Hi, I'd like you to start on a floor-mounted six-axis handling robot: 50 kg payload, 2,012 mm reach from the slewing axis to the wrist centre. The buyers are machining firms that load their own machine tools, run the robot three shifts and pay for every repair. So they must be able to change any motor on site within a shift, and regrease it without taking the arm apart. We expect to build 400 a year.

It stands in the middle of a cell and serves machines all round it, with no dead sector. It reaches through doors 300 mm square, half a metre deep, into coolant spray and fine chips. The load's centre may lie 150 mm ahead of the tool face and 100 mm to the side. Speeds from the floor up: 150, 100 and 160°/s, then 220, 220 and 320°/s in the wrist. It should return to a taught point within ±0.2 mm. Grippers fit ISO 9409-1-80-6-M8. Keep it below 600 kg, and let a forklift with forks of 100 by 50 mm carry it. The control cabinet exists: 400 V drives, with cables that end in a heavy-duty size 16B power plug and a 17-pin M23 signal plug.

Aim for a build cost of €15,000 without the cabinet. We have machining centres, lathes, cylindrical grinding, a press, laser cutting and bending, welding and a paint line. Around us are iron and light-metal foundries, forges, gear cutters, heat treaters, plastics and rubber moulders, and the usual drive and bearing dealers.

# The design

**What 50 kg at full stretch asks of the joints**

I put the shoulder axis 200 mm ahead of the slewing axis and 550 mm up, the elbow 850 mm further, and the forearm axis 150 mm above the elbow with the wrist centre 950 mm along it. Reach is 200 + 850 + √(950² + 150²) = 2,012 mm. The tool face is 195 mm beyond.

With the arm level, the load's centre lies 1,812 + 195 + 150 = 2,157 mm from the shoulder, so the payload alone asks 50 × 9.81 × 2.157 = 1,060 N m. With the links added I estimate 2,500 N m at J2 and 940 N m at J3. In the wrist the load's lever is √(345² + 100²) = 359 mm: 176 N m, and about 190 N m with the hand's own weight, on J5, or on J4 when the wrist is bent. J6 sees 49 N m.

The main choice at the shoulder is a balancer or a bigger drive. A balancer takes torque off J2, but adds a wearing piece that the owner must service. A 23.9 N m motor through a 162:1 cycloidal reducer gives 3,870 N m before losses; I rate the joint at 3,000. That holds the arm, so there is no balancer. J3 has 12.7 N m × 121 = 1,540 N m before losses, rated 1,220. Both motors sit on their axes with the input gear on the shaft.

**Keeping motors out of the coolant**

Wrist motors could sit in the forearm, close to their joints. Three of 4.8 kg, 0.9 m from the elbow, would cost J3 14.4 × 9.81 × 0.9 = 127 N m and take cables into the spray. I put them behind the elbow. Nothing electric lies beyond it, and the forearm stays slim.

The price is a gear train. One 1.2 kW motor type serves J4, J5 and J6 through ground spur pairs. J4 drives a hollow 50:1 strain wave reducer. J5 goes through it in a 32 mm tube, and J6 in an 18 mm shaft inside that tube. Bevels turn both into the wrist, where each joint has a size 25N cycloidal reducer. Rated torques are 220, 245 and 135 N m. Because the shafts are nested, J4 drags J5 and J6, and J5 drags J6; the controller turns their motors to cancel it.

The strain wave reducer has no output bearing, so the forearm gets two 32916 taper roller bearings, back to back, with load lines 43 mm apart. At J3's rated torque about 950 N m is left there: 950 / 0.043 = 22 kN on each, against a dynamic rating of 75 kN. The wrist's shafts end in sliding splines, so the whole wrist draws off once the eight M8 screws of its collar are out.

**Turning all the way round**

A fixed stop pin of 34 mm and a striker of about 47 mm, meeting 208 mm from the axis, would eat 81 / 208 rad, or 22° of the circle. So the pin stands on a lever that swings 27° each way, and J1 gets its full ±180°. On either side of the lever stands a steel crush tube, 30 mm across with 3 mm walls. I estimate 2.2 kJ in a runaway; at about 95 kN that folds a tube by 23 mm, after which that tube is renewed.

The J1 motor could ride on the turret, where it is easy to reach, but its cables would then join the twisting bundle. I lay it in the rear of the base. A 16:48 bevel pair drives the hollow centre gear of the reducer. The reducer's carrier stands still and its case turns, so the ratio is 34 × 3 = 102. The cables rise through a fixed tube of 62 mm bore on the axis. About 1 m of loose bundle takes the 180° of twist.

**Iron where it is cheap to carry, aluminium where it is not**

A kilogram at the wrist centre costs J2 9.81 × 1.81 = 18 N m; halfway up the upper arm it costs 4 N m. With the cost aim in mind, base, turret, upper arm and elbow housing are ductile iron, and forearm, wrist body, cheek and head are aluminium A356. All are sand cast. At 400 a year patterns pay, while permanent tools for pieces of this size would not. A welded upper arm would need many bent plates, stress relief and the same machining. Casting asks for 1° of draft, rounded corners and cores that can be held and cleaned out.

The upper arm is a closed box with 11 mm walls, 162 by 132 mm at its waist, and stands outboard of both hubs. Its inner face there is about 210 mm from the robot's middle plane, while the elbow's gearbox ends at 112 mm, so the gearbox folds down beside it. The hollow carries the cables. The side walls thicken to about 25 mm where they run into the elbow hub, because a sharp corner would be a notch there.

Turned steel pieces do the close work: the J4 housing and forearm hub in C45, spindle, drive shafts and tool flange in 42CrMo4. Lid, floor plate and zero marks are laser-cut S355. Motors, reducers, gears, bearings and seals are bought. J1 and J3 share a motor size, so three sizes cover six axes.

The base stands on eight 22 mm anchor holes. J2's peak of 7,800 N m alone puts about 6 kN on the worst anchor, with the arm over a corner. Two tunnels of 110 by 65 mm take the forks.

**Cables, assembly and repair**

The harness runs from the rear lid up the J1 tube, out through a window in the turret, round J2 in a loop, up inside the arm, round J3 in a second loop, and ends at the elbow. Split clamps hold it, so it can be drawn out.

Assembly goes from the floor up: J1 reducer and turret on the base, J1 drive from below, J2 reducer, arm and motor, then the elbow, the nested shafts and the forearm. The wrist is built on the bench and slid on. The wrist motors, the harness, the lid and floor plate, and the stop come last.

J2 to J6 motors unbolt from outside, with the arm propped first, because the brake leaves with its motor. A prop can slip and drop the arm on the fitter, so J2 and J3 are locked as well. With the upper arm 23° back from upright and the forearm square to it, a 16 mm shoulder screw goes through a lug at the arm's foot into the turret's front stop block, and another through a lug at the arm's top into the elbow housing. Sized for twice the estimated 2,500 and 940 N m, they carry 5,000 / 0.176 = 28 kN and 1,880 / 0.128 = 15 kN. The two screws, with shoulders 70 and 40 mm long, come with the robot. If a motor is dead, a hoist brings its joint to that place with the brake lifted, and nobody stands below. The screws don't hold the wrist, so the gripper comes off before a J4, J5 or J6 motor does. Every grease room has an inlet and an outlet. Two inlets lie under hub covers with three screws each, and J6's outlet is in the tool face, so the gripper comes off for that one.

**Check against the brief**

- Payload and reach: 2,012 mm met. Torque is sufficient by estimate, 2,500 of 3,000 N m at J2 and 940 of 1,220 at J3; to be tested.
- Load offset: met at rest, about 190 N m against 220 at J4, the tightest of the wrist.
- Speeds: 172, 119, 186, 255, 254 and 366°/s. J5 is tightest, at 4,930 of 5,000 motor rpm while J4 also turns. Holding these speeds with full load is to be tested.
- All-round service: met, ±180°.
- Doors: met. With the wrist straight, everything from the tool face back to the elbow gearbox, 977 mm, turns within a 254 mm circle; the doors are 300 mm square and 500 mm deep.
- Mass: to be weighed. The nearest comparable robot has 522 kg.
- Forks: met, tunnels of 110 by 65 mm for forks of 100 by 50.
- Tool face: met, six M8 on an 80 mm circle round a 50 mm pilot.
- 400 V and both connectors: met in type, 16B and 17-pin M23. The pin layout must still be matched to the cabinet's.
- Spray and chips: missed as long as the cable tube is open; the joints are to be tested. Lip seals and gaskets close the joints, but the cable tube is open at the top; what comes down it runs out through a hole in the floor plate. Chips won't all run out, and the 400 V socket sits in the same base, so before release a split rubber collar on the turret must close the tube round the cables. Two bundles part right above the tube, so their way through the collar, and the bends it leaves them, have to be worked out.
- ±0.2 mm: low-play cycloidal reducers and shimmed bevels serve it; to be tested.
- Greasing: met for the grease rooms, with the covers and gripper as said. Open for the shafts' splines in the forearm: they have no port and are reached only with the wrist off. Either their first grease is shown to last, or they get a port.
- Three shifts: not shown. The lives of reducers, bearings, gears and cables must be worked out for the buyers' work cycle.
- Motor change in a shift: to be tested. J1 is the weak one. It is built in from below, and drawing it out through the rear opening leaves only 2 mm under the duct's ceiling. If the trial fails, the robot must be lifted off its anchors. In that case the duct and its rear opening must get higher and, because the motor lies askew, wider before release. The stop above must rise by as much, because its pivot needs the full depth of its seat, and its post must get shorter, because only 6 mm are free under the turret.
- €15,000: not costed; prices for castings, machining and bought parts must settle it before release. Iron castings, shared motors and no balancer serve it.

Other weak spots: the cables in the J1 loop flex to about 50 mm radius where 71 is usual, so the cable maker must release them. The crush tubes' folding force is worked out, not tried. The reducers' pilots and bolt circles must be checked against the chosen supplier's drawings. The wrist body's two seats on J5 are cut in two set-ups, so their alignment needs gauging. The model still lacks the two lock screws, the split collar on the turret, and the changes to duct, rear opening and stop that a failed J1 trial would call for.

design.py (build123d, millimetres) builds the pieces and their assembly, and ends with product, the parts list, where each made piece names the folder of its shop programs. Its other words: bodies: what moves as one, the first standing still; joins: how the copies of a body hold; joints: a tree, each at 0 in the pose drawn; stops: copies that meet at the end of a range; loops: pins that close a linkage; couples: gears, screws, belts and cables; followers: pushed along until they touch; order: each copy with the way it comes from, and how far; show: about six seconds of the product at work; stands: false if it is held, hung or bolted down; mounted: what a wall, door or bench holds; pushed: stays until it is moved on; yearly: how many are made in a year; spec: the ratings, loads, sizes and flows of such a product; drives: what moves each axis; tools: tool points with their payload; harnesses: wires and cables with their ends, holds and runs, cut to length; tolerances: datums, sizes and fits that matter, by piece. Part 1 of 5:

FILE: design.py
"""Six-axis handling robot: 50 kg at 2012 mm, cycloidal main axes, shaft-driven wrist."""

from dataclasses import dataclass, field, replace
from functools import cache
from math import acos, atan2, cos, degrees, hypot, pi, radians, sin, sqrt, tan

from build123d import *


# ---------------------------------------------------------------- kinds of feature
# A place is a height along an axis and two sizes across it: X (y, z), Y (x, z), Z (x, y).
ACROSS = {"X": ((1, 0, 0), (0, 1, 0), (0, 0, 1)), "Y": ((0, 1, 0), (1, 0, 0), (0, 0, 1)), "Z": ((0, 0, 1), (1, 0, 0), (0, 1, 0))}
PITCH = {3: 0.5, 4: 0.7, 5: 0.8, 6: 1, 8: 1.25, 10: 1.5, 12: 1.75}
CLEARANCE = {3: 3.4, 4: 4.5, 5: 5.5, 6: 6.6, 8: 9, 10: 11, 12: 13.5}
COUNTERBORE = {4: 8, 5: 9.5, 6: 11, 8: 14.5, 10: 17.5, 12: 20}
CAP_HEAD = {3: (5.5, 2.5), 4: (7, 3), 5: (8.5, 4), 6: (10, 5), 8: (13, 6), 10: (16, 8), 12: (18, 10)}  # ISO 4762: head, key


@dataclass(frozen=True)
class Holes:
    """Like holes in the face that looks toward `out` at height `at` of `frame`. A sink without a depth is a countersink."""
    out: str
    at: float
    points: tuple
    d: float
    depth: float
    thread: float = 0
    thread_depth: float = 0
    sink: float = 0
    sink_depth: float = 0
    reamed: bool = False
    frame: Location = field(default_factory=Location)


@dataclass(frozen=True)
class Seat:
    """A bored seat with a flat floor and a lead-in. `cored` is the hole that is there before it."""
    out: str
    at: float
    d: float
    depth: float
    cored: float = 0
    centre: tuple = (0, 0)
    lead: float = 0.8


@dataclass(frozen=True)
class Steps:
    """A round piece from z = 0 upward: (diameter, length) outside and inside."""
    outside: tuple
    inside: tuple = ()
    edge: float = 0.5

    @property
    def length(self):
        return sum(length for _, length in self.outside)


@dataclass(frozen=True)
class Teeth:
    """Involute teeth of 20 degrees, one of them centred on +X."""
    module: float
    count: int
    start: float
    width: float

    @property
    def tip(self):
        return self.module * (self.count + 2)


@dataclass(frozen=True)
class Key:
    """A parallel key to DIN 6885 A, on +X of its shaft, with its middle at z = `middle`."""
    shaft: float
    width: float
    length: float
    middle: float


@dataclass(frozen=True)
class Motor:
    """An AC servo: its flange face at z = 0, its shaft along +Z, its power and encoder sockets on +X at (back, across, thread)."""
    square: float
    flat: float
    length: float
    flange: float
    pilot: float
    circle: float
    screw: int
    shaft: float
    shaft_length: float
    key: float
    sockets: tuple
    grams: int


def polar(radius, angle, centre=(0, 0)):
    return centre[0] + radius * cos(radians(angle)), centre[1] + radius * sin(radians(angle))


def ring(diameter, count, first=0, centre=(0, 0)):
    return tuple(polar(diameter / 2, first + 360 * k / count, centre) for k in range(count))


def fourfold(u, v, centre=(0, 0)):
    return tuple((centre[0] + a * u, centre[1] + b * v) for a, b in ((1, 1), (-1, 1), (-1, -1), (1, -1)))


def both_sides(corners):
    """Half an outline and its mirror image in the first axis."""
    return [*corners, *((u, -v, *rest) for u, v, *rest in reversed(corners) if v)]


def oblong(u0, u1, v0, v1, radius=0):
    return [(u0, v0, radius), (u1, v0, radius), (u1, v1, radius), (u0, v1, radius)]


def tapped(out, at, points, size, depth, **more):
    return Holes(out, at, tuple(points), round(size - PITCH[size] + 0.01, 1), depth + 3 * PITCH[size], size, depth, **more)


def clear(out, at, points, size, depth, sunk=0):
    return Holes(out, at, tuple(points), CLEARANCE[size], depth, sink=COUNTERBORE[size] if sunk else 0, sink_depth=sunk)


def countersunk(out, at, points, size, depth, sunk=0):
    return Holes(out, at, tuple(points), CLEARANCE[size], depth, sink=2.24 * size + 2 * sunk)  # ISO 10642


def reamed(out, at, points, d, depth):
    return Holes(out, at, tuple(points), d, depth, reamed=True)


def grease_port(out, at, points, depth, **more):
    return Holes(out, at, tuple(points), 8.5, depth, 10, 12, **more)


def wrist_port(out, at, points, depth, **more):
    return Holes(out, at, tuple(points), 5, depth, 6, 11, **more)


# ---------------------------------------------------------------- links and pose
SHOULDER_X, SHOULDER_Z = 200, 550
UPPER_ARM, ELBOW_OFFSET, FOREARM, HAND = 850, 150, 950, 195
LEAN, RISE = 23, 32  # the upper arm back from upright, the forearm up from level
J2_RANGE, J3_RANGE, OVERRUN = (-90, 135), (-185, 80), 1.5  # from upright and from square; the buffers meet this far beyond
SHOULDER, ELBOW_HUB, J4_CENTRE = (SHOULDER_X, SHOULDER_Z), (0, UPPER_ARM), (0, ELBOW_OFFSET)
DRAFT = 1
SLIP, MILLED_SLIP = 0.04, 0.1  # off a spigot or shaft that slides into its seat; the second where both are milled
TIGHT = 0.01  # on a journal that a bearing is pressed onto, k5
NIP = 0.01  # off a seat that a bearing is pressed into, M6
PIN_SLIP, PIN_POSITION = 0.03, 0.025  # the play of a dowel in the hole that slides over it; the zone that holds a dowel hole's axis
EDGE_BREAK = 0.4  # off a cut edge that a hand meets
LOCK_D, LOCK_THREAD = 16, (12, 18)  # shoulder screws lock J2 and J3 while a motor is out; twice the estimated torques put 28 and 15 kN on them
BACKLASH = 0.02  # modules off each ground spur tooth
BEVEL_BACKLASH = 0.02  # mm off each tooth of a lapped and shimmed pair
SHIM = 0.5  # nominal; each shim ring is chosen at assembly
CORD, GROOVE_WIDTH, GROOVE_DEPTH = 2, 2.7, 1.6  # O-rings

# ---------------------------------------------------------------- motors
SHOULDER_MOTOR = Motor(176, 94, 291, 18, 114.3, 200, 12, 35, 79, 10, ((258, -21, 23), (258, 21, 17)), 25000)
ELBOW_MOTOR = Motor(130, 72, 232, 12, 110, 145, 8, 22, 40, 6, ((172, 17, 23), (202, -17, 17)), 13200)
BASE_MOTOR = replace(ELBOW_MOTOR, shaft_length=28, sockets=())  # with a short shaft, and a terminal box with power socket and encoder lead
TERMINAL_BOX = (32, 14, 36, 20, 48)  # height, from and to across, from and to behind the flange
BOX_SOCKET, BOX_SOCKET_UP, BOX_LEAD_UP = 17, 14, 29
WRIST_MOTOR = Motor(90, 54, 205, 10, 80, 100, 6, 16, 40, 5, ((184, -14, 17), (184, 14, 12)), 4800)
MOTOR_PILOT, SCALLOP, SOCKET_HEIGHT = 3, 7, 12
END_SCREW = {35: 8, 22: 6}  # in the shaft's end, by its diameter
PLUG_EXIT = {23: (36, 40), 17: (34, 34), 12: (30, 30)}  # height and reach of an angle plug's cable, by its socket

# ---------------------------------------------------------------- J1 reducer, heights above the floor
DECK_UNDER, DECK_TOP = 160, 178
J1_BODY, J1_FLANGE, J1_CARRIER = 280, 340, 256
J1_FLANGE_Z, J1_SEAT_Z, J1_TOP_Z = 246, 268, 281
J1_CASE_BOLTS, J1_CARRIER_BOLTS = ring(314, 16, 11.25), ring(232, 12, 15)
J1_MOTOR_Z, J1_MOTOR_FACE, J1_SKEW = 82, 96, 10
J1_WHEEL_BOLTS, J1_WHEEL_Z = ring(82, 8), 114

# ---------------------------------------------------------------- base
FOOT_X, FOOT_Y, FOOT_TOP, RELIEF = 290, 294, 31, 3
PLATE = both_sides([(234, 100, 30), (FOOT_X, 155, 12), (FOOT_X, FOOT_Y, 128), (-FOOT_X, FOOT_Y, 128), (-FOOT_X, 100)])
DRUM_R, DRUM_TOP, CONE_R, CONE_TOP = 186, 231, 229, 145
NOTCHES, NOTCH_WIDTH, NOTCH_R, NOTCH_Z = 16, 28, 170, 208
FORK_TOP, FORK_TOP_X, FORK_FOOT_X, FORK_SPLAY = 131, 88, 140, 14
FORK_TUNNEL = (172, 282, 53, 118)
DUCT_HALF, DUCT_TOP, BASE_WALL = 128, 159, 12
BOX_FRONT, BOX_BACK, BOX_HALF, BOX_TOP, BOX_CEILING = -262, -336, 141, 162, 149
FOOT_PAD, DUCT_RECESS, DUCT_RECESSES = 2, 4, ((-234, -190, 38, 138), (-240, -130, 143, 150))  # height of the feet's pads; depth, and from and to x and z
# The J1 stop: the lever's round cheek meets a crush tube square and within 3 mm of its middle. The drive's 3200 N m put 20 kN on the tube, which folds at 90 to 110 kN.
# A runaway at full speed and load (2.2 kJ) crushes it by 24 mm at most, over 7 degrees of J1; it is then renewed.
# The post bears 90 kN, 8 mm or more inside the striker's end, and the pivot 2.9 kN m: 240 MPa in bending, and 320 MPa at the edge of its seat.
STOP_PIVOT, STOP_SEAT, STOP_LUG_TOP, STOP_TIE_TOP, SWING = (-300, 0), 182, 209, 177, 27
LEVER_REACH, LEVER_HALF, LEVER_THICK, LEVER_POST, LEVER_HEIGHT, LEVER_BORE = 92, 34, 34, 34, 64, 52
LEVER_CHEEK_AT, LEVER_CHEEK_R = 64, 30
BUFFER_D, BUFFER_Z, BUFFER_ARM, BUFFER_SLANT, BUFFER_SUNK = 30, 194, 61, 23, 2
BUFFER = Steps(((BUFFER_D, 45),))
BUFFER_HOLLOW, BUFFER_TAP = Seat("-Z", 0, 24, 37, lead=0), tapped("+Z", BUFFER.length, [(0, 0)], 6, 10)
BUFFER_SEAT = LEVER_CHEEK_AT * sin(radians(SWING - BUFFER_SLANT)) + LEVER_CHEEK_R + BUFFER.length
BUFFER_WAYS = {side: Pos(*STOP_PIVOT) * Rot(0, 0, side * BUFFER_SLANT) for side in (1, -1)}
STOP_LUG, LUG_THICK = (-318, -254, 124), 24  # from and to x, outermost y
PIVOT_SEAT = Seat("+Z", STOP_SEAT, 50, STOP_SEAT - BOX_CEILING + 2, 0, STOP_PIVOT, 0.5)
PIVOT = Steps(((PIVOT_SEAT.d + 0.06, STOP_SEAT - BOX_CEILING), (LEVER_BORE - 0.08, LEVER_THICK + 0.2), (58, 3), (18, 6)))
ANCHOR_HOLES = Holes("+Z", FOOT_TOP, fourfold(186, 254) + fourfold(246, 192), 22, FOOT_TOP + 4, sink=40, sink_depth=1)
FOOT_DOWELS = Holes("+Z", FOOT_TOP, fourfold(216, 223), 10, FOOT_TOP + 1)
BASE_CLAMPING = Holes("+Z", FORK_TOP, fourfold(55, 240), 9, 100)  # for the fixture's tie bolts
BASE_SEAL = Seat("+Z", DRUM_TOP, 310, 16, 290)
BASE_PILOT = Seat("+Z", DECK_TOP + 4, J1_CARRIER, 4, 108)
BASE_BEARING = Seat("+Z", DECK_TOP, 115 - NIP, 13, 108)
BASE_SPIGOT, BASE_SPIGOT_END = 158, DECK_UNDER - 4  # centres the gear housing and backs the bearing
BASE_CARRIER_HOLES = clear("-Z", DECK_UNDER, J1_CARRIER_BOLTS, 12, DECK_TOP - DECK_UNDER + 8)
HOUSING_ANGLES, HOUSING_BOLT_R = (20, 70, 120, -120, -70, -20), 95
BASE_HOUSING_TAPS = tapped("-Z", DECK_UNDER, [polar(HOUSING_BOLT_R, a + J1_SKEW) for a in HOUSING_ANGLES], 8, 10.5)
LID_BOLTS = ((-131, 20), (-131, 85), (-131, 150), (-45, 155), (45, 155), (131, 150), (131, 85), (131, 20))
BASE_LID_TAPS = tapped("-X", BOX_BACK, LID_BOLTS, 5, 10)
POINTER_X, POINTER_Y = -244, -110
BASE_POINTER_TAPS = tapped("+Z", STOP_LUG_TOP, [(-269, POINTER_Y), (-292, POINTER_Y)], 5, 10)
BASE_BUFFER_HOLES = [replace(countersunk(out, side * (BUFFER_SEAT + LUG_THICK), [(BUFFER_ARM, BUFFER_Z)], 6, LUG_THICK + 1, BUFFER_SUNK), frame=BUFFER_WAYS[side])
                     for out, side in (("+Y", 1), ("-Y", -1))]
EARTH_BAR, EARTH_BAR_AT, EARTH_BAR_BOLTS, EARTH_WAYS, EARTH_PITCH = (9, 80, 22), (-268, 54), 70, 8, 6.5
BASE_EARTH_TAPS = tapped("-Z", BOX_CEILING, ring(EARTH_BAR_BOLTS, 2, 90, EARTH_BAR_AT), 5, 9)
CLAMP_PITCH, BASE_CLAMP_AT = 40, (-200, 72)
BASE_CLAMP_HOLES = countersunk("+Y", DUCT_HALF - DUCT_RECESS, ring(CLAMP_PITCH, 2, 90, BASE_CLAMP_AT), 6, 12)
FLOOR_SEAT, FLOOR_LAP, FLOOR_THICK, FLOOR_DRAIN = 7, 14, 4, 6  # of the plate that closes the underside
FLOOR_BOLTS = both_sides([polar(221.5, 11), polar(221.5, 33), (120, 169.5), (0, 169.5), (-120, 169.5), (-190, 131), (-250, 131), (-312, 131)])
BASE_FLOOR_TAPS = tapped("-Z", FLOOR_SEAT, FLOOR_BOLTS, 5, 9)
FLOOR_HOLES = countersunk("-Z", 0, FLOOR_BOLTS, 5, FLOOR_THICK)
DRAIN, DRAIN_Z, DRAIN_D, DRAIN_R = Rot(0, 0, -30), 99, 14, (85, 202)  # the gear housing drains through the skirt
BASE_DRAIN_HOLE = Holes("+X", DRAIN_R[1] + 5, ((0, DRAIN_Z),), DRAIN_D + 0.5, 24, frame=DRAIN)
BASE_J1_GREASE = grease_port("-X", 0.5 - DRUM_R, [(0, 191)], 26, frame=Rot(0, 0, 30))  # outlet of the reducer
J1_MASTER = [polar(177, 123.75)]  # an 8 mm pin drops through the turret into the drum at J1 = 0
BASE_MASTER = reamed("+Z", DRUM_TOP, J1_MASTER, 8, 14)

# ---------------------------------------------------------------- J1 gear housing, cable tube and zero pointer
POT_R, POT_ROOM, POT_UNDER, POT_FLOOR, POT_FLANGE_R, POT_FLANGE_Z = 85, 76, 78, 91, 105, 148
SUMP_R = 44  # its wall feeds the floor from the motor's flange as the casting freezes
POT_HOLES = Holes("-Z", POT_FLANGE_Z - 1, tuple(polar(HOUSING_BOLT_R, a) for a in HOUSING_ANGLES), CLEARANCE[8], 14, sink=15, sink_depth=1)
POT_SEAT = Seat("+Z", DECK_UNDER, BASE_SPIGOT, 5, 2 * POT_ROOM)
POT_CLIP_FACE = Seat("+Z", POT_FLOOR, 84, 1.5, 64, lead=0)
TUBE_GRIP = POT_FLOOR - POT_CLIP_FACE.depth - POT_UNDER
POT_TUBE_SEAT = Seat("+Z", POT_UNDER + TUBE_GRIP, 71, TUBE_GRIP + 4, 64)
POT_PILOT = Seat("-X", -J1_MOTOR_FACE, BASE_MOTOR.pilot, 4, 58, (0, J1_MOTOR_Z))
POT_MOTOR_TAPS = tapped("-X", -J1_MOTOR_FACE, ring(BASE_MOTOR.circle, 4, 45, (0, J1_MOTOR_Z)), 8, 21)
POT_GREASE = grease_port("+X", DRAIN_R[0], [(0, DRAIN_Z)], 16, frame=Rot(0, 0, -J1_SKEW) * DRAIN)
J1_PINION_FLOOR, J1_PINION_SCREW = J1_MOTOR_FACE - BASE_MOTOR.shaft_length - SHIM, 62  # from the apex
TUBE_BUSH = (57, 14, 4, 4)  # bore, length in the tube, flange and radius of the mouth
CABLE_TUBE = Steps(((74.5, 4), (71.09, TUBE_GRIP), (70, 234 - TUBE_GRIP)), ((62, 238),), 1)  # pressed into the housing
CLIP_GROOVE, CLIP_WIDTH, CLIP_Z = 68.3, 0.9, CABLE_TUBE.outside[0][1] + TUBE_GRIP  # for its retaining ring
POINTER_FOOT, POINTER_HEIGHT, POINTER_TIP, POINTER_WIDTH, SHEET, BEND_R = 55, 50, 44, 14, 4, 4
POINTER_HOLES = clear("-Z", 0, [(x - POINTER_X, 0) for x, _ in BASE_POINTER_TAPS.points], 5, SHEET + 1)

# ---------------------------------------------------------------- connector lid and encoder board
LID_HALF, LID_Z, LID_THICK, GASKET_THICK, GASKET_GAP, LID_OPENING = 138, (2, 162), 6, 1.5, 1.25, 124
POWER_AT, POWER_CUTOUT, POWER_BOLTS = (36, 82), (35, 86), (16, 51.5)  # heavy-duty size 16B
SIGNAL_AT, SIGNAL_CUTOUT, SIGNAL_BOLTS = (74, 132), 20, (9.9, 9.9)  # M23 flange socket
EARTH_AT, LOCK_WASHER, SOCKET_DEPTH = (72, 25), (5.3, 10, 1), 17
BRACKET_Y, BRACKET_Z, BRACKET_LEG, BRACKET_FOOT = 112, (14, 144), 60, 24
BRACKET_BOLTS = ((97, 35), (97, 105))
BOARD_SIZE, BOARD_THICK, BOARD_AT, STANDOFF = (50, 124), 1.6, (34, 79), 6
BATTERY_AT, BATTERY_BOX, BATTERY_BOLTS, BATTERY_FLANGE = (73, 72), (21, 41, 50), 52, 3  # two cells, each under a cap on the outside
CELL, CELLS_AT, CELL_CAP = (14.4, 50), ring(20, 2, 90), Steps(((17, 5), (19, 4)))
BOARD_BOLTS = ((19, 56), (19, -56), (1, 22), (1, -32))
LID_TAPS = [tapped("+Z", LID_THICK, fourfold(*POWER_BOLTS, POWER_AT), 4, 8), tapped("+Z", LID_THICK, fourfold(*SIGNAL_BOLTS, SIGNAL_AT), 3, 8),
            tapped("+Z", LID_THICK, [EARTH_AT], 5, 8), tapped("+Z", LID_THICK, ring(BATTERY_BOLTS, 2, 90, BATTERY_AT), 3, 8)]
BRACKET_TAPS = [tapped("-Z", 0, BRACKET_BOLTS, 4, 6), tapped("+X", BRACKET_Y, [(BOARD_AT[1] + v, BOARD_AT[0] + u) for u, v in BOARD_BOLTS], 3, 6)]

# ---------------------------------------------------------------- turret and J2 reducer
TURRET_UNDER, TURRET_FLANGE_R, TURRET_FLANGE_TOP, TURRET_R, TURRET_TOP, TURRET_CEILING = 252, 218, 274, 190, 312, 296
SHELL_R, SHELL_ROOM, SHELL_RIM, WALL_IN, WALL_OUT = 168, 155, -48, 74, 92
MOTOR_FACE = 22  # of J2 and J3
J2_BODY, J2_FLANGE, J2_CARRIER = 240, 284, 216
J2_BACK_Y, J2_SEAT_Y, J2_FLANGE_Y, J2_CASE_Y, J2_OUT_Y = 54, 95, 117, 148, 156
J2_CASE_BOLTS = ring(263, 16, 11.25)
LOBES = (90, 210, 330)
J2_CARRIER_BOLTS = tuple(polar(r, lobe + a) for lobe in LOBES for r, a in ((88, -27), (88, -9), (88, 9), (88, 27), (64, -20), (64, 20)))
WEB_SLOPE, WEB_THICK, WEB_FLARE = 41, 16, -136
HEEL = {WEB_FLARE - 1: [(112, 309), (112, 297), (202, 317, 6), (202, 335, 4)], 60: [(112, 308), (112, 298), (168, 304, 6), (184, 322, 4)]}  # the web's foot, by y
UPRIGHT = [(-156, 305), (-156, 421, 80), (110, 668), SHOULDER, (310, 436), (160, 305)]
ARCH = [(-50, 319, 5), (56, 319, 5), (56, 416, 42), (-50, 416, 42)]
GUSSET = [(62, 305), (62, 480), (200, 480), (310, 436), (160, 305)]
GUSSET_WINDOW = [(98, 324, 8), (98, 384, 16), (178, 372, 10), (150, 324, 8)]
TURRET_PADS = ((-120, -98, 356, 404), (-22, 26, 426, 448), (80, 102, 361, 409))
PAD_HEIGHT = 5
FLANGE_FLAT = 217
POST_AT, POST_R, POST_TOP = (-144, 4), 38, 372
STRIKER_END, STRIKER_TOP = 255, TURRET_UNDER + 1
STRIKER = (both_sides([(STRIKER_END, 17, 3), (189, 26, 3)]), 228)  # outline and underside
STRIKER_ROOT = (both_sides([(194, 22), (184, 25, 2), (184, 50, 4), (174, 50, 4)]), 234)
J2_STRIKER, J2_STRIKE_AT, J2_BUFFER = 16, (120, 182), (30, 20, 8)  # half width; y and radius; diameter, height and stud
J2_STOP_FACE, J2_STOP_TOP = J2_STRIKER + J2_BUFFER[1], 136
J2_STOPS = {side: Pos(SHOULDER_X, 0, SHOULDER_Z) * Rot(0, end + side * OVERRUN, 0) for side, end in zip((-1, 1), J2_RANGE)}
TURRET_BUFFER_TAPS = [tapped("-X" if side > 0 else "+X", side * J2_STOP_FACE, [J2_STRIKE_AT], J2_BUFFER[2], 12, frame=frame) for side, frame in J2_STOPS.items()]
J2_MASTER_R = 176  # a 16 mm pin, or the lock's screw with a shoulder of 70, passes the arm's lug into the front stop block at the drawn lean
TURRET_J2_MASTER = Seat("+Y", J2_STOP_TOP, LOCK_D, 32, 0, polar(J2_MASTER_R, LEAN - 90, SHOULDER), 0.5)
TURRET_J2_LOCK = tapped("+Y", J2_STOP_TOP - TURRET_J2_MASTER.depth, [TURRET_J2_MASTER.centre], *LOCK_THREAD)
TURRET_J1_MASTER = reamed("+Z", TURRET_TOP, J1_MASTER, 8, TURRET_TOP - TURRET_UNDER + 1)
TURRET_WITNESS = Holes("-X", -TURRET_FLANGE_R, ((0, 260),), 3, 1, frame=Rot(0, 0, 29))  # in line with the pointer at J1 = 0
TURRET_FLANGE_SEAT = Seat("-Z", TURRET_UNDER, J1_FLANGE + 2, J1_SEAT_Z - TURRET_UNDER, 272)
TURRET_PILOT = Seat("-Z", J1_SEAT_Z, J1_BODY, 15, 272)
TURRET_SEAL = Seat("-Z", TURRET_CEILING - 3, 90, 10, 76)
TURRET_J1_TAPS = tapped("-Z", J1_SEAT_Z, J1_CASE_BOLTS, 12, 22)
TURRET_J2_PILOT = Seat("+Y", J2_SEAT_Y, J2_BODY, 25, 232, SHOULDER)
TURRET_J2_TAPS = tapped("+Y", J2_SEAT_Y, [(SHOULDER_X + u, SHOULDER_Z + v) for u, v in J2_CASE_BOLTS], 12, 22)
TURRET_MOTOR_PILOT = Seat("-Y", MOTOR_FACE, SHOULDER_MOTOR.pilot, 30, 100, SHOULDER)
TURRET_MOTOR_TAPS = tapped("-Y", MOTOR_FACE, ring(SHOULDER_MOTOR.circle, 4, 45, SHOULDER), 12, 17)
TURRET_CLAMP_AT = (2, 386)
TURRET_CLAMP_TAPS = tapped("+Y", WALL_OUT + PAD_HEIGHT, ring(28, 2, 0, (TURRET_CLAMP_AT[0], 437)), 6, 12)
GUSSET_Y, GUSSET_CLAMP_AT, GUSSET_CLAMP_TURN = (-30, -43), (80, 396), 120
GUSSET_CLAMP_TAPS = tapped("-Y", GUSSET_Y[1], ring(28, 2, GUSSET_CLAMP_TURN, GUSSET_CLAMP_AT), 6, 16)
TURRET_J1_GREASE = grease_port("+Z", TURRET_TOP, [(-40, -105)], 20)
TURRET_J2_GREASE = grease_port("-Y", MOTOR_FACE, ring(212, 2, 90, SHOULDER), 32)

# ---------------------------------------------------------------- upper arm, from J2, and J3 reducer
# z, half width, inner face, outer face, inner bevel (across, deep), outer bevel (across, deep)
ARM_ROWS = [(-170, 196, 158, 201, 14, 10, 14, 10), (-85, 176, 158, 224, 15, 11, 15, 11), (0, 155.5, 158, 253, 16, 13, 16, 13),
            (100, 131, 170, 292, 19, 19, 22, 22), (200, 108, 190, 323, 21, 25, 38, 44), (300, 94, 202, 337, 21, 28, 39, 47),
            (400, 85, 209, 342, 20, 29, 37, 46), (500, 81, 211, 343, 20, 29, 36, 46), (600, 82, 208, 338, 20, 28, 36, 46),
            (700, 86, 200, 324, 19, 24, 36, 44), (790, 92, 188, 292, 16, 16, 28, 30), (870, 97.5, 180, 258, 13, 11, 14, 13),
            (955, 103, 176, 236, 12, 10, 12, 10)]
ARM_WALL, ARM_EDGE = 11, 12
HUB_R, SKIRT_R, SKIRT_Y, POCKET_R, POCKET_FLOOR = 152, 150, 99, 138, 187
TOP_R, TOP_BOSS_R, TOP_POCKET_R, TOP_POCKET_FLOOR, SCOOP_FLOOR, SCOOP_R, SCOOP_SLOPE = 97, 91, 68, 163, 233, 102, 26
ARM_PADS = ((212, 330, 308), (648, 342, 314))  # z, outer face, face of the clamp's pad inside
ARM_PAD_SIZE = (76, 30)
ARM_RIB, ARM_RIB_Y = [(126, 98), (94, 112, 10), (86, 200), (92, 260), (126, 260)], (236, 246)  # on both walls of the hollow's mouth
ARM_HAUNCH, ARM_HAUNCH_Y = [(100, 680), (76, 680), (64, 778, 16), (40, 778), (40, 800), (100, 800)], (180, 340)  # both walls thicken and round into the elbow's hub
ARM_LUG_Z, ARM_LUG_R, ARM_LUG_Y = -J2_MASTER_R, 31, (140, 172)
J3_BODY, J3_FLANGE, J3_CARRIER = 186, 221, 160
J3_BACK_Y, J3_SEAT_Y, J3_FLANGE_Y, J3_CASE_Y, J3_OUT_Y = 58, 96, 116, 131, 138
J3_CASE_BOLTS, J3_CARRIER_BOLTS = ring(204, 16, 11.25), ring(110, 12, 15)
ARM_SKIRT = Seat("-Y", SKIRT_Y, J2_FLANGE + 4, 32, 248)
ARM_SEAL = Seat("-Y", SKIRT_Y + 32, 270, 16, 248)
ARM_J2_PILOT = Seat("-Y", J2_OUT_Y - 5, J2_CARRIER, 5)
ARM_J3_PILOT = Seat("-Y", J3_OUT_Y - 5, J3_CARRIER, 5, 0, ELBOW_HUB)
ARM_J2_HOLES = clear("+Y", POCKET_FLOOR, J2_CARRIER_BOLTS, 12, POCKET_FLOOR - J2_OUT_Y, 13)
ARM_J3_HOLES = clear("+Y", TOP_POCKET_FLOOR, [(u, UPPER_ARM + v) for u, v in J3_CARRIER_BOLTS], 10, TOP_POCKET_FLOOR - J3_OUT_Y, 2)
# Grease goes in under the hub covers, through the reducers, and out on the motors' side
ARM_J2_GREASE = Holes("+Y", POCKET_FLOOR, ((0, 0),), 8.5, POCKET_FLOOR - J2_OUT_Y + 1, 10, 15, COUNTERBORE[8], 3)
ARM_J3_GREASE = grease_port("+Y", TOP_POCKET_FLOOR, [ELBOW_HUB], TOP_POCKET_FLOOR - J3_OUT_Y + 1)
SHOULDER_COVER_BOLTS, ELBOW_COVER_BOLTS = ring(232, 3, 30), ring(148, 3, 90)
ARM_COVER_TAPS = tapped("+Y", POCKET_FLOOR, SHOULDER_COVER_BOLTS, 4, 9)
ARM_TOP_COVER_TAPS = tapped("+Y", SCOOP_FLOOR, [(u, UPPER_ARM + v) for u, v in ELBOW_COVER_BOLTS], 4, 9)
ARM_CLAMP_HOLES = [clear("+Y", top, ring(CLAMP_PITCH, 2, 0, (0, z)), 6, top - inside + 1, top - inside - 15) for z, top, inside in ARM_PADS]
ARM_LUG_HOLE = reamed("+Y", ARM_LUG_Y[1], [(0, ARM_LUG_Z)], LOCK_D, 34)
ARM_MARK_X, ARM_MARK_Y, J3_MASTER_R = 144, (154, 170), 128  # a 16 mm pin, or the lock's screw with a shoulder of 40, passes this mark into the elbow's front lug at J3 = 0
ARM_MARK_HOLE = reamed("+Y", ARM_MARK_Y[1], [(J3_MASTER_R, UPPER_ARM)], LOCK_D, 18)
J3_STRIKER, J3_STRIKE_AT, J3_BUFFER, J3_STRIKER_TURN = 14, (133, -131), (20, 12, 6), 12  # as for J2; turned back from the arm's axis
J3_STOP = Pos(0, 0, UPPER_ARM) * Rot(0, J3_STRIKER_TURN, 0)
ARM_BUFFER_TAP = tapped("+X", J3_STRIKER, [J3_STRIKE_AT], J3_BUFFER[2], 2 * J3_STRIKER + 3, frame=J3_STOP)
ARM_EARTH_TAP, ARM_EARTH_BOSS = tapped("+Y", 220, [(32, 745)], 5, 8), 16
SHOULDER_COVER_R, ELBOW_COVER_R, COVER_THICK, LOBE_HEIGHT, COVER_EDGE = 130, 80, 4, 4, 3
LOBE = [(120, -38, 14), (127, -18, 50), (127, 18, 50), (120, 38, 14), (62, 44, 22), (68, 0, 50), (62, -44, 22)]  # radius, angle, corner

# ---------------------------------------------------------------- elbow housing, from J3
GEARBOX_BACK, GEARBOX_FRONT, GEARBOX_UNDER, GEARBOX_TOP, GEARBOX_RIGHT, GEARBOX_LEFT = 75, 168, 62, 264, -113, 112
GEARBOX = [(GEARBOX_BACK + 1, GEARBOX_UNDER, 5), (167, GEARBOX_UNDER, 8), (167, 236, 14), (136, GEARBOX_TOP, 24), (GEARBOX_BACK + 1, GEARBOX_TOP, 5)]
GEARBOX_ROOM = [(90, 75, 4), (153, 75, 6), (153, 230, 8), (131, 251, 8), (90, 251, 4)]
SIDE_COVER = [(78, 64, 4), (165, 64, 7), (165, 235, 13), (135, 262, 22), (78, 262, 4)]
SIDE_COVER_THICK, SIDE_MIDDLE, SIDE_WINDOW = 7, (125, 146), (111, 139, 102, 190)
DISC_R, DISC_Y, J4_PAD_R = 119, 40, 92
ELBOW_RIB = [(100, 250), (77, 250), (52, 165, 150), (-30, 108), (0, 0), (100, 0)]
ELBOW_STRUT = [(20, 90), (58, 116, 10), (100, 116), (165, 80), (165, 60), (140, 28, 30), (108, -46), (0, 0)]
STRUT_BLEND = 16  # into the gearbox
J3_STOP_FACE, ELBOW_LUG_R = J3_STRIKER + J3_BUFFER[1], 146
J3_STOP_LUG = [(112, J3_STOP_FACE), (ELBOW_LUG_R, J3_STOP_FACE), (132, 64), (97, 62)]
# The two stop lugs and the zero mark: angle, corners along and across it, from and to y
ELBOW_LUGS = ((270 - J3_STRIKER_TURN + J3_RANGE[1] + OVERRUN, J3_STOP_LUG, 90, 150),
              (270 - J3_STRIKER_TURN + J3_RANGE[0] - OVERRUN, [(u, -v) for u, v in J3_STOP_LUG], 100, 144),
              (265, both_sides([(114, 26), (ELBOW_LUG_R, 22)]), 84, 118))
ELBOW_MASTER = Seat("+Y", ELBOW_LUGS[0][3], LOCK_D, 18, 0, (J3_MASTER_R, 0), 0.5)
ELBOW_LOCK = tapped("+Y", ELBOW_LUGS[0][3] - ELBOW_MASTER.depth, [ELBOW_MASTER.centre], *LOCK_THREAD)
GEAR_CENTRES = 78
MOTOR_ANGLE = {4: 209, 5: 52.5, 6: 136}  # round the forearm's axis, from +Y
MOTOR_AT = {axis: polar(GEAR_CENTRES, angle, J4_CENTRE) for axis, angle in MOTOR_ANGLE.items()}
J4_CASE_BOLTS, J4_OUT_BOLTS, J4_WHEEL_BOLTS = ring(154, 12, 15), ring(62, 12, 15), ring(56, 6)
J4_SPIGOT, J4_FLANGE, J4_FLANGE_X, J4_OUT, J4_OUT_X = 138, 166, 180, 104, 195 - SHIM
ELBOW_FLANGE_SEAT = Seat("+Y", GEARBOX_LEFT, J3_FLANGE + 2, GEARBOX_LEFT - J3_SEAT_Y, 178)
ELBOW_J3_PILOT = Seat("+Y", J3_SEAT_Y, J3_BODY, 16, 178)
ELBOW_J3_TAPS = tapped("+Y", J3_SEAT_Y, J3_CASE_BOLTS, 10, 18)
ELBOW_MOTOR_PILOT = Seat("-Y", MOTOR_FACE, ELBOW_MOTOR.pilot, 34, 90)
ELBOW_MOTOR_TAPS = tapped("-Y", MOTOR_FACE, ring(ELBOW_MOTOR.circle, 4, 45), 8, 16)
ELBOW_J4_PILOT = Seat("+X", GEARBOX_FRONT, J4_SPIGOT, 16, 130, J4_CENTRE)
ELBOW_J4_TAPS = tapped("+X", GEARBOX_FRONT, [(u, ELBOW_OFFSET + v) for u, v in J4_CASE_BOLTS], 5, 9.5)
RETAINER_D, RETAINER_BORE, RETAINER_THICK, RETAINER_X, RETAINER_BOLTS = 52, 28, 3, 89, ring(41, 3)  # keeps the J6 shaft's bearing in its seat
RETAINER_HOLES = countersunk("+Z", RETAINER_THICK, RETAINER_BOLTS, 4, RETAINER_THICK + 1)
ELBOW_RETAINER_SEAT = Seat("+X", RETAINER_X + 1, RETAINER_D + 1, 1, 0, J4_CENTRE, 0)
ELBOW_RETAINER_TAPS = replace(tapped("+X", RETAINER_X, [(u, ELBOW_OFFSET + v) for u, v in RETAINER_BOLTS], 4, 8.2), depth=9.6)
ELBOW_BEARING = Seat("+X", RETAINER_X, 32 - NIP, 9, 0, J4_CENTRE)
ELBOW_BEARING_RELIEF = Seat("+X", 80, 26, 1, 0, J4_CENTRE, 0)
ELBOW_WRIST_PILOTS = [Seat("-X", GEARBOX_BACK, WRIST_MOTOR.pilot, 16, 72, at) for at in MOTOR_AT.values()]
ELBOW_WRIST_TAPS = tapped("-X", GEARBOX_BACK, [p for at in MOTOR_AT.values() for p in ring(WRIST_MOTOR.circle, 4, 45, at)], 6, 8.5)
SIDE_LARGE, SIDE_SMALL = ((122, 82), (122, 210)), fourfold(26, 14, SIDE_MIDDLE) + ring(52, 2, 0, SIDE_MIDDLE)
ELBOW_COVER_TAPS = [tapped("-Y", GEARBOX_RIGHT, SIDE_LARGE, 8, 11), tapped("-Y", GEARBOX_RIGHT, SIDE_SMALL, 4, 6.5)]
SIDE_COVER_HOLES = [countersunk("-Y", -SIDE_COVER_THICK, SIDE_LARGE, 8, SIDE_COVER_THICK), countersunk("-Y", -SIDE_COVER_THICK, SIDE_SMALL, 4, SIDE_COVER_THICK)]
ELBOW_J3_GREASE = grease_port("-Y", DISC_Y, [(0, -82), (-82, 0)], 18)
ELBOW_BOX_GREASE = [grease_port(out, at, [(108, -12)], 17) for out, at in (("+Z", GEARBOX_TOP), ("-Z", GEARBOX_UNDER))]
ELBOW_CLAMP_AT, ELBOW_CLAMP_Z = (106, 92), 265
ELBOW_CLAMP_TAPS = tapped("+Z", ELBOW_CLAMP_Z, ring(CLAMP_PITCH, 2, 0, ELBOW_CLAMP_AT), 6, 8)

# ---------------------------------------------------------------- wrist drive in the elbow
PINION_X, PINION_HUB, PINION_SCREW_Z = 79, 30, 6
PINION_TEETH = {4: Teeth(2, 26, 56, 16), 5: Teeth(2, 32, 34, 14), 6: Teeth(2, 37, 12, 14)}
PINION = {axis: Steps(((PINION_HUB, t.start), (t.tip, t.width)), ((WRIST_MOTOR.shaft, t.start + t.width),)) for axis, t in PINION_TEETH.items()}
PINION_SCREW = tapped("+Y", PINION_HUB / 2, [(0, PINION_SCREW_Z)], 5, 10)
WHEEL_X = {4: 136, 5: 114, 6: 89}
WHEEL_TEETH = {4: Teeth(2, 52, 0, 14), 5: Teeth(2, 46, 0, 12), 6: Teeth(2, 41, 4, 12)}
# The wave generator runs in a 6813 and a 6708, 28 mm apart, and carries the J4 wheel and the end of the J5 tube; the meshes' peaks put 0.6 and 0.2 kN on them.
GENERATOR_X, GENERATOR_HUB, GENERATOR_CAM, GENERATOR_BEARINGS_X = 150, 65, (167, 181), (153, 183)
GENERATOR = Steps(((GENERATOR_HUB - SLIP / 2, 3), (GENERATOR_HUB + TIGHT, 10), (71, 4), (92, 14), (43, 2), (40 + TIGHT, 6)), ((35, 39),), 0.3)
J4_PLATE_X, J4_CASE_X, J4_PLATE_PILOT, J4_PLATE_BOLTS = 151, 158, 100, ring(120, 6)
J4_PLATE = Steps(((96, 2), (132, 5), (J4_PLATE_PILOT - SLIP / 2, 5)), ((80, 2), (85 - NIP, 10)))
J4_PLATE_HOLES = clear("-Z", J4_PLATE.outside[0][1], J4_PLATE_BOLTS, 4, 6)
WHEEL = {4: Steps(((WHEEL_TEETH[4].tip, 14), (71, 2.9)), ((38, 7), (42 - NIP, 7), (GENERATOR_HUB, 2.9))),
         5: Steps(((WHEEL_TEETH[5].tip, 12), (46, 9), (34, 8)), ((30, 29),), 0.3),
         6: Steps(((20, WHEEL_TEETH[6].start), (WHEEL_TEETH[6].tip, 12), (30, 8)), ((16, 24),))}
WHEEL_KEY = {5: Key(30, 6, 16, 14), 6: Key(16, 5, 16, 21)}
KEY_PROUD = 0.4  # a key stands this share of its width out of the shaft
WHEEL_SCREW = {5: tapped("+Y", 23, [(0, 16.5)], 5, 11), 6: tapped("+Y", 15, [(0, 20)], 5, 10.5)}
J4_WHEEL_HOLES = clear("-Z", 0, J4_WHEEL_BOLTS, 4, 15, 4.5)
J6_WHEEL_HOLES = Holes("-Z", WHEEL_TEETH[6].start, RETAINER_BOLTS, 10, WHEEL_TEETH[6].width + 1)  # the retainer's screws and their key pass here
SHAFT_X, SEAL_TRACK = {5: 114, 6: 80}, {5: 31.85, 6: 17.9}  # the tracks are hardened and ground, within h11
LONG_SHAFT = {5: Steps(((29.98, 29), (30 + TIGHT, 7), (32, 87), (SEAL_TRACK[5], 16), (32, 497)), ((24, 4), (20, 632)), 0.4),
              6: Steps(((15 + TIGHT, 9), (15.98, 24), (SEAL_TRACK[6], 8), (18, 599)))}
SPLINE, SPLINE_SOCKET, SPLINE_PLAY = {5: Teeth(0.8, 27, 0, 21), 6: Teeth(0.5, 21, 0, 20)}, 22, 0.02  # hardened, greased and centred on their flanks
J6_SOCKET_HOLE = Holes("+Z", LONG_SHAFT[6].length, ((0, 0),), 9.5, 30)

# ---------------------------------------------------------------- forearm, along X from J3
# The forearm runs in two taper roller bearings, back to back, whose load lines are 43 mm apart; the reducer carries torque only.
# J3's rated torque puts 22 kN on each and its peak 56 kN, against ratings of 75 kN dynamic and 125 kN static.
TAPER, TAPER_RACE, TAPER_GAP, TAPER_NIP = (80, 110, 20), (98, 90), 4, 0.03  # 32916: bore, outside, width; on n5 and in N7
J4_HOUSING_X, J4_HOUSING_FACE, FOREARM_HUB_X, ROOT_X, ROOT_FACE, COLLAR_X, SPLIT_X = 168.5, 43.5, 214, 267, 279, 768, 791
J4_HOUSING = Steps(((2 * J4_PAD_R, 15.5), (168, J4_HOUSING_FACE - 15.5), (126, 36)),
                   ((J4_FLANGE, 11.5), (114, 15), (TAPER[1] - TAPER_NIP, TAPER[2]), (103, TAPER_GAP), (TAPER[1] - TAPER_NIP, TAPER[2] + 9)), 1)
J4_HOUSING_HOLES = clear("+Z", J4_HOUSING_FACE, J4_CASE_BOLTS, 5, 33, 7)
# Grease goes in between reducer and taper bearings. It leaves through these at the nose, and through the reducer and its open bearings at the spur box's drain.
J4_INLET, J4_OUTLET = grease_port("+Y", 84, [(0, 22)], 28), wrist_port("+Y", 63, [(0, 70.5)], 13)
SPINDLE_PILOT, HUB_PILOT, SPINDLE_NOSE, SPINDLE_TRACK = 50, 46, 3, 90  # both faces are set with sealant
J4_SPINDLE = Steps(((SPINDLE_PILOT - SLIP / 2, SPINDLE_NOSE), (TAPER[0] + TAPER_NIP, SHIM + 2 * TAPER[2] + TAPER_GAP), (SPINDLE_TRACK, 10),
                    (HUB_PILOT - SLIP / 2, SPINDLE_NOSE)), ((38, 50.5), (42, 10)))
J4_SPINDLE_HOLES = clear("+Z", J4_SPINDLE.length - SPINDLE_NOSE, J4_OUT_BOLTS, 8, 55.5)
MARK_FLAT, MARK_SIZE, MARK_START, MARK_BOLTS = 82, (80, 24, 6), 18, (8, 20)
MARK_PIN, MARK_TIP = 4, 8  # the wrist axes are mastered with a 4 mm pin, this far behind a mark's tip
J4_MARK_TAPS = tapped("-X", -MARK_FLAT, [(0, MARK_START + z) for z in MARK_BOLTS], 4, 7.5)
ROOT_R, ROOT_SPIGOT, ROOT_RELIEF, ROOT_BOLTS = 71, 104, 113, ring(125, 24, 7.5)
FOREARM_HUB = Steps(((136, 8), (2 * ROOT_R, 45)), ((128, 35), (HUB_PILOT, 13.5), (ROOT_SPIGOT, 4.5)), 0.8)
FOREARM_HUB_HOLES = clear("+Z", FOREARM_HUB.length - FOREARM_HUB.inside[-1][1], J4_OUT_BOLTS, 8, 15)
FOREARM_HUB_TAPS = tapped("+Z", FOREARM_HUB.length, ROOT_BOLTS, 6, 10)
HUB_MASTER = reamed("-X", -ROOT_R, [(0, J4_HOUSING_X + MARK_START + MARK_SIZE[0] - MARK_TIP - FOREARM_HUB_X)], MARK_PIN, 6)
HUB_ACCESS = Holes("+Y", ROOT_R, ((0, J4_HOUSING_X + J4_OUTLET.points[0][1] - FOREARM_HUB_X),), 9, 8)  # over the outlet at J4 = 0
TUBE = [(51.5, ROOT_FACE + 2, 4), (51.5, 352), (50, 354), (46.5, 668, 200), (34.5, 750, 20), (42, COLLAR_X - 0.5)]
TUBE_ROOM = [(42, 250), (42, 354), (38, 664, 150), (22, 770, 40), (22, 805)]
TUBE_BOSSES, TUBE_BOSS_TOP = (402, 622), 66
COLLAR_HALF, COLLAR_FLAT, COLLAR_SEAT, COLLAR_BEVEL, COLLAR_RING, NECK_BORE = 55, 38, COLLAR_X + 2, 3, 94, 52
COLLAR_BOLTS, COLLAR_DOWEL = fourfold(45, 32) + fourfold(32, 45), ring(90, 2, 90)  # 990 N m by friction alone
FOREARM_ROOT_HOLES = clear("-X", ROOT_X, ROOT_BOLTS, 6, 14)
FOREARM_COLLAR_HOLES = clear("+X", SPLIT_X, COLLAR_BOLTS, 8, 22)
FOREARM_DOWEL = reamed("+X", SPLIT_X, COLLAR_DOWEL, 8 + PIN_SLIP, 12)
FOREARM_BOSS_TAPS = tapped("+Z", TUBE_BOSS_TOP, [(x, 0) for x in TUBE_BOSSES], 8, 11)

# ---------------------------------------------------------------- wrist, from its centre
NECK_X = SPLIT_X - FOREARM
NECK = [(46, -135.5), (39, -128, 12), (35, -66, 100), (35, 0)]
NECK_BLEND = 8  # into the disc
BARREL_R, BARREL_Y, WRIST_DISC_R, WRIST_DISC_Y, TRUNNION_D, TRUNNION_Y = 45, -41, 72, (8, 33), 55.05, (-61, -42)

SLEEVE_SWELL, TRUNNION_CLOSURE = 0.03, 0.02  # the sleeve's press fit widens its track and narrows the bearing seat under it by so much
TRUNNION_SLEEVE = Steps(((60 - SLIP / 2 - SLEEVE_SWELL, TRUNNION_Y[1] - TRUNNION_Y[0]),), ((55, TRUNNION_Y[1] - TRUNNION_Y[0]),))  # the hard track of seal and bearing
DISC_CLEAR_R = 75
PLATE_BOLTS = tuple(polar(60, side * a) for a in (20, 55, 90, 125) for side in (1, -1))
BODY_NECK_SEAT = Seat("-X", NECK_X, NECK_BORE - NIP, 95 + SHIM, 46)
BODY_PLATE_SEAT = Seat("+Y", WRIST_DISC_Y[1], 92, 4, 86)
BODY_SIDE_MOUTH = Seat("-Y", TRUNNION_Y[0], 47.5, 10, 40)  # leads the bearing in, under the sleeve
BODY_SIDE_SEAT = Seat("-Y", TRUNNION_Y[0] + BODY_SIDE_MOUTH.depth, 47 - NIP + TRUNNION_CLOSURE, 13 + SHIM, 40, lead=0)
BODY_SIDE_WAY = Seat("-Y", SHIM - 38, 44, 27 - SHIM, 40, lead=0)
BODY_COLLAR_TAPS = tapped("-X", NECK_X, COLLAR_BOLTS, 8, 16)
BODY_DOWEL = reamed("-X", NECK_X, COLLAR_DOWEL, 8, 11)
BODY_PLATE_HOLES = clear("-Y", WRIST_DISC_Y[0], PLATE_BOLTS, 6, 29, 8)
BODY_GREASE = [wrist_port(out, side * BARREL_R, [(0, -22)], 25) for out, side in (("+Z", 1), ("-Z", -1))]
J5_MASTER = [(-76, 0)]  # the pin passes the cheek's rim into the neck at J5 = 0
BODY_MASTER = reamed("+Y", 36, J5_MASTER, MARK_PIN, 7)
SMALL_BODY, SMALL_FLANGE, SMALL_CARRIER, SMALL_LENGTH, SMALL_SEAT = 110, 134, 94, 56, 19  # reducer 25N, back from its output face
SMALL_CASE_BOLTS, SMALL_CARRIER_BOLTS = ring(121, 12, 15), ring(64, 12, 15)
CHEEK_Y, J6_OUT_X = 45, 180
BEARING_PLATE_Y = 30
WRIST_GREASE_CIRCLE, WRIST_GREASE_ROOM = 34, 38  # the grease passes round the input bearings, through the carrier, into a shallow room before the outlet
BEARING_PLATE = Steps(((BODY_PLATE_SEAT.d - SLIP, 3), (2 * WRIST_DISC_R, 11), (104, 4)), ((28 - NIP, 8), (23, 6), (WRIST_GREASE_ROOM, 1), (SMALL_CARRIER, 3)))
BEARING_PLATE_HOLES = clear("-Z", 0, SMALL_CARRIER_BOLTS, 6, 16, 6.5)
BEARING_PLATE_TAPS = tapped("-Z", 3, PLATE_BOLTS, 6, 13.5)
BEARING_PLATE_GREASE = wrist_port("+X", WRIST_DISC_R, [(0, 9.5)], 61, frame=Rot(0, 0, 150))  # outlet of the J5 reducer
CHEEK = [(81, CHEEK_Y), (80.4, 76, 4), (72, 76, 2), (71.6, 91, 4), (63.5, 91, 2), (63, 110, 6), (0, 110)]
TONGUE_X, TONGUE_Y = 118, 65
TONGUE = both_sides([(TONGUE_X, 48, 3), (105, 48, 2), (105, 65, 3), (58, 65, 30), (30, 73)])
TONGUE_BOLTS, TONGUE_DOWEL = ((108, -37), (108, -19), (108, 19), (108, 37)), ((108, 0),)
CHEEK_FLANGE_SEAT = Seat("-Y", CHEEK_Y, SMALL_FLANGE + 2, SMALL_SEAT, 102)
CHEEK_PILOT = Seat("-Y", CHEEK_Y + SMALL_SEAT, SMALL_BODY, 38, 102)
CHEEK_TAPS = tapped("-Y", CHEEK_Y + SMALL_SEAT, SMALL_CASE_BOLTS, 5, 13)
CHEEK_HOLES = clear("+Y", TONGUE_Y, TONGUE_BOLTS, 8, 21, 9)
CHEEK_DOWEL = reamed("-Y", CHEEK_Y, TONGUE_DOWEL, 6, 10)
CHEEK_MASTER = reamed("-Y", CHEEK_Y, J5_MASTER, MARK_PIN, 32)
CHEEK_GREASE = wrist_port("+Z", 63.2, [(0, 101.5)], 16)  # inlet of the J5 reducer
HEAD_BACK, HEAD_FRONT, HEAD_HALF, HEAD_FLAT, HEAD_FACE = 95, 141, 66, 49, J6_OUT_X - SMALL_SEAT
CASE_R, CASE_LENGTH, CASE_IN, CASE_FLOOR, CASE_OUT, WRIST_COVER_THICK = 49, 76, -52, -68, -87, 9
SIDE_TEETH = Teeth(1.5, 28, 0, 14)
SIDE_PITCH = SIDE_TEETH.module * SIDE_TEETH.count
SIDE_AXES, NOSE_R, CASE_ROOM_R = (0, SIDE_PITCH, 2 * SIDE_PITCH), 28.5, 26
HEAD_PILOT = Seat("+X", HEAD_FACE, SMALL_BODY, 38, 46)
HEAD_TAPS = tapped("+X", HEAD_FACE, SMALL_CASE_BOLTS, 5, 13)
HEAD_BOSS_D, HEAD_TRUNNION_SEAT = 92, Seat("+Y", -43, 78 - NIP, 18, 44)  # for the seal and the bearing
HEAD_TRUNNION_RELIEF = Seat("+Y", TRUNNION_Y[0], 68, 0.6, HEAD_TRUNNION_SEAT.cored, lead=0)
HEAD_WEB_WAY = Seat("+Y", TRUNNION_Y[0], 50, 8, HEAD_TRUNNION_SEAT.cored, lead=0)  # the side gear's 47 mm bearing passes here
HEAD_IDLER_SEAT = Seat("-Y", CASE_FLOOR, 24, 5, 0, (SIDE_AXES[1], 0), 0.5)
HEAD_IDLER_RELIEF = Seat("-Y", CASE_FLOOR + HEAD_IDLER_SEAT.depth, 18, 0.6, 0, HEAD_IDLER_SEAT.centre, 0)
HEAD_HOLDER_SEAT = Seat("+X", HEAD_FACE - HEAD_PILOT.depth, 52, 7 + SHIM, 46, lead=0.5)
J6_HOLDER = Steps(((HEAD_HOLDER_SEAT.d - SLIP / 2, 8),), ((24 - NIP, 6), (19, 2)), 0.3)
J6_HOLDER_HOLES = Holes("+Z", J6_HOLDER.length, ring(WRIST_GREASE_CIRCLE, 6), 5, J6_HOLDER.length + 1)
HEAD_SIDE_SEAT = Seat("-Y", CASE_FLOOR, 47 - NIP, 30 + SHIM, 38, (SIDE_AXES[2], 0), 0.5)
HEAD_SIDE_WAY = Seat("-Y", SHIM - 38, 44, 27 - SHIM, 38, (SIDE_AXES[2], 0), 0)
HEAD_TONGUE_TAPS = tapped("+Y", CHEEK_Y, TONGUE_BOLTS, 8, 16.5)
HEAD_DOWEL = reamed("+Y", CHEEK_Y, TONGUE_DOWEL, 6, 9)
WRIST_COVER_BOLTS, WRIST_COVER_DOWELS = fourfold(38, 38, (38, 0)), ((-38, 0), (104, 30))
HEAD_COVER_TAPS = tapped("-Y", CASE_OUT, WRIST_COVER_BOLTS, 5, 13)
HEAD_COVER_DOWELS = reamed("-Y", CASE_OUT, WRIST_COVER_DOWELS, 4, 7)
WRIST_COVER_HOLES = countersunk("-Y", -WRIST_COVER_THICK, WRIST_COVER_BOLTS, 5, WRIST_COVER_THICK)
WRIST_COVER_TAPS = tapped("-Y", -WRIST_COVER_THICK, fourfold(34, 22, (38, 0)), 4, 4)  # for the user's hose clips, each pair beside a locating recess
WRIST_COVER_SPOTS = Holes("-Y", -WRIST_COVER_THICK, ring(68, 2, 0, (38, 0)), 8, 0.8)
WRIST_COVER_DOWEL_HOLES = reamed("+Y", 0, WRIST_COVER_DOWELS, 4 + PIN_SLIP, 5.5)
WRIST_COVER_SEATS = [Seat("+Y", 0, 24, 6 + SHIM, 0, (x, 0), 0.5) for x in SIDE_AXES]
HEAD_GREASE = [*(wrist_port(out, side * CASE_R, [(SIDE_AXES[1], -76)], 26) for out, side in (("+Z", 1), ("-Z", -1))),
               wrist_port("+Z", HEAD_HALF + 0.5, [(112, 0)], 45)]  # both of the side gears, and the inlet of J6
J6_MARK_AT, J6_MARK_Y, J6_MARK_SIZE = 132, -69, (57, 16, 4)
HEAD_MARK_TAPS = tapped("-Y", J6_MARK_Y, [(J6_MARK_AT + x, 0) for x in MARK_BOLTS], 4, 7.5)

# Shafts and bevel gears of the wrist; the gears are measured from their apex
# Each gear is keyed, and pressed 0.02 tight against a shoulder: the fit alone holds 50 N m or more, against peaks of 19 (J5) and 12 (J6).
MITRE_NOSE, MITRE_BACK, J5_WHEEL_NOSE, JOURNAL, SIDE_BORE, SIDE_GEAR_Z = 15, 32, 4, 12, 17, 70
TIGHT_JOURNAL, BEVEL_BORE = JOURNAL + TIGHT, JOURNAL - NIP
MITRE_KEY, J5_BEVEL_KEY = Key(JOURNAL, 4, 12, 23), Key(JOURNAL, 4, 18, 15)
SLEEVE_X, PINION_SHAFT_X = -220, -250
PINION_SLEEVE = Steps(((SPLINE[5].tip, SPLINE[5].width), (19.4, 12), (24, 30 + SHIM), (25 + TIGHT, 17), (31, 61 - SHIM), (25 + TIGHT, 17), (22.04, 20)), ((16, 10), (15, 168)))
SLEEVE_FLAT, SLEEVE_SCREW_X = 10, -53
PINION_SHAFT = Steps(((SPLINE[6].tip, SPLINE[6].width), (9.1, 9), (11.97, 15), (14, 169), (TIGHT_JOURNAL, 22)), edge=0.3)
SIDE_GEAR = Steps(((SIDE_TEETH.tip, SIDE_TEETH.width),), ((SIDE_BORE - NIP, SIDE_TEETH.width),))
SIDE_SHAFT = Steps(((TIGHT_JOURNAL, 17), (25 + TIGHT, 18), (30, 20), (SIDE_BORE + TIGHT, SIDE_TEETH.width), (15, 3), (TIGHT_JOURNAL, 6)))
IDLER_SHAFT = Steps(((TIGHT_JOURNAL, 6), (15, 1), (SIDE_BORE + TIGHT, SIDE_TEETH.width), (21, 2), (15, 1), (TIGHT_JOURNAL, 6)))
PINION_SHAFT_KEY, SIDE_MITRE_KEY = replace(MITRE_KEY, middle=-MITRE_KEY.middle - PINION_SHAFT_X), replace(MITRE_KEY, middle=MITRE_KEY.middle - MITRE_NOSE)
SIDE_GEAR_KEY = Key(SIDE_BORE, 5, 10, SIDE_GEAR_Z - MITRE_NOSE + SIDE_TEETH.width / 2)

BEVELS = {"J1": (3, 16, 48, 15), "J5": (2, 20, 40, 10), "J6": (2, 20, 20, 8)}  # module, teeth of pinion and wheel, face

# Bearings (bore, outside, width, inner ring), lip seals (DIN 3760) and cable clamps (bore, height of the bore, pitch, width)
BEARINGS = {"6818": (90, 115, 13, 98), "6813": (65, 85, 10, 71.6), "6812": (60, 78, 10, 65.6), "6708": (40, 50, 6, 43.3), "6806": (30, 42, 7, 33.8),
            "6205": (25, 52, 15, 33.6), "6005": (25, 47, 12, 32), "6002": (15, 32, 9, 20.4), "6001": (12, 28, 8, 17.1), "6000": (10, 26, 8, 15.1),
            "6901": (12, 24, 6, 15.8), "6801": (12, 21, 5, 14.9)}
OPEN_BEARINGS = ("6813", "6708")
SEALS = {"J1 seal": (J1_BODY, 310, 15), "Cable tube seal": (70, 90, 10), "J2 seal": (J2_BODY, 270, 15), "J4 seal": (SPINDLE_TRACK, TAPER[1], 7),
         "J5 tube seal": (32, 42, 7), "J6 shaft seal": (18, 24, 4), "J5 seal": (60, 78, 7)}
CLAMPS = {"Base clamp": (23.5, 38, CLAMP_PITCH, 24), "Arm clamp": (20.5, 30, CLAMP_PITCH, 24), "Elbow clamp": (20.5, 18, CLAMP_PITCH, 24), "Gusset clamp": (14, 12, 28, 16)}
WINDOW_CLAMP_THICK, CLAMP_GRIP = 16, 24  # drawn shut, the halves of each clamp squeeze its bundle by 0.6 or more
SHIMS = {"Sleeve shim": (42, 52), "Mitre shim": (37, 47), "Cover shim": (17, 24), "J1 pinion shim": (12, 18), "J4 shim": (80, 100)}  # DIN 988
O_RINGS = {"J1 case O-ring": 286, "J1 carrier O-ring": 200, "J2 case O-ring": 243, "J2 carrier O-ring": 200, "J3 case O-ring": 188, "J3 carrier O-ring": 140,
           "J4 case O-ring": 142, "Wrist carrier O-ring": 80, "J2 motor O-ring": 116, "Main motor O-ring": 112, "Wrist motor O-ring": 82,
           "J1 carrier outer O-ring": 248, "J1 housing O-ring": 170, "Carrier centre O-ring": 40, "Bearing plate O-ring": 100, "Wrist case O-ring": 106}
OVAL_RINGS = {"Side cover O-ring": (75, 60, SIDE_MIDDLE, 90), "Wrist cover O-ring": (110, SIDE_AXES[2], (SIDE_AXES[1], 0), 0)}  # bore; the groove's straight, middle and angle

# Tool flange: ISO 9409-1-80-6-M8
TOOL_FLANGE = Steps(((118, 12), (99.97, 6)), edge=0.8)
TOOL_SEATS = [Seat("-Z", 0, SMALL_CARRIER, 3), Seat("-Z", 3, WRIST_GREASE_ROOM, 1, lead=0), Seat("+Z", TOOL_FLANGE.length, 50, 7)]
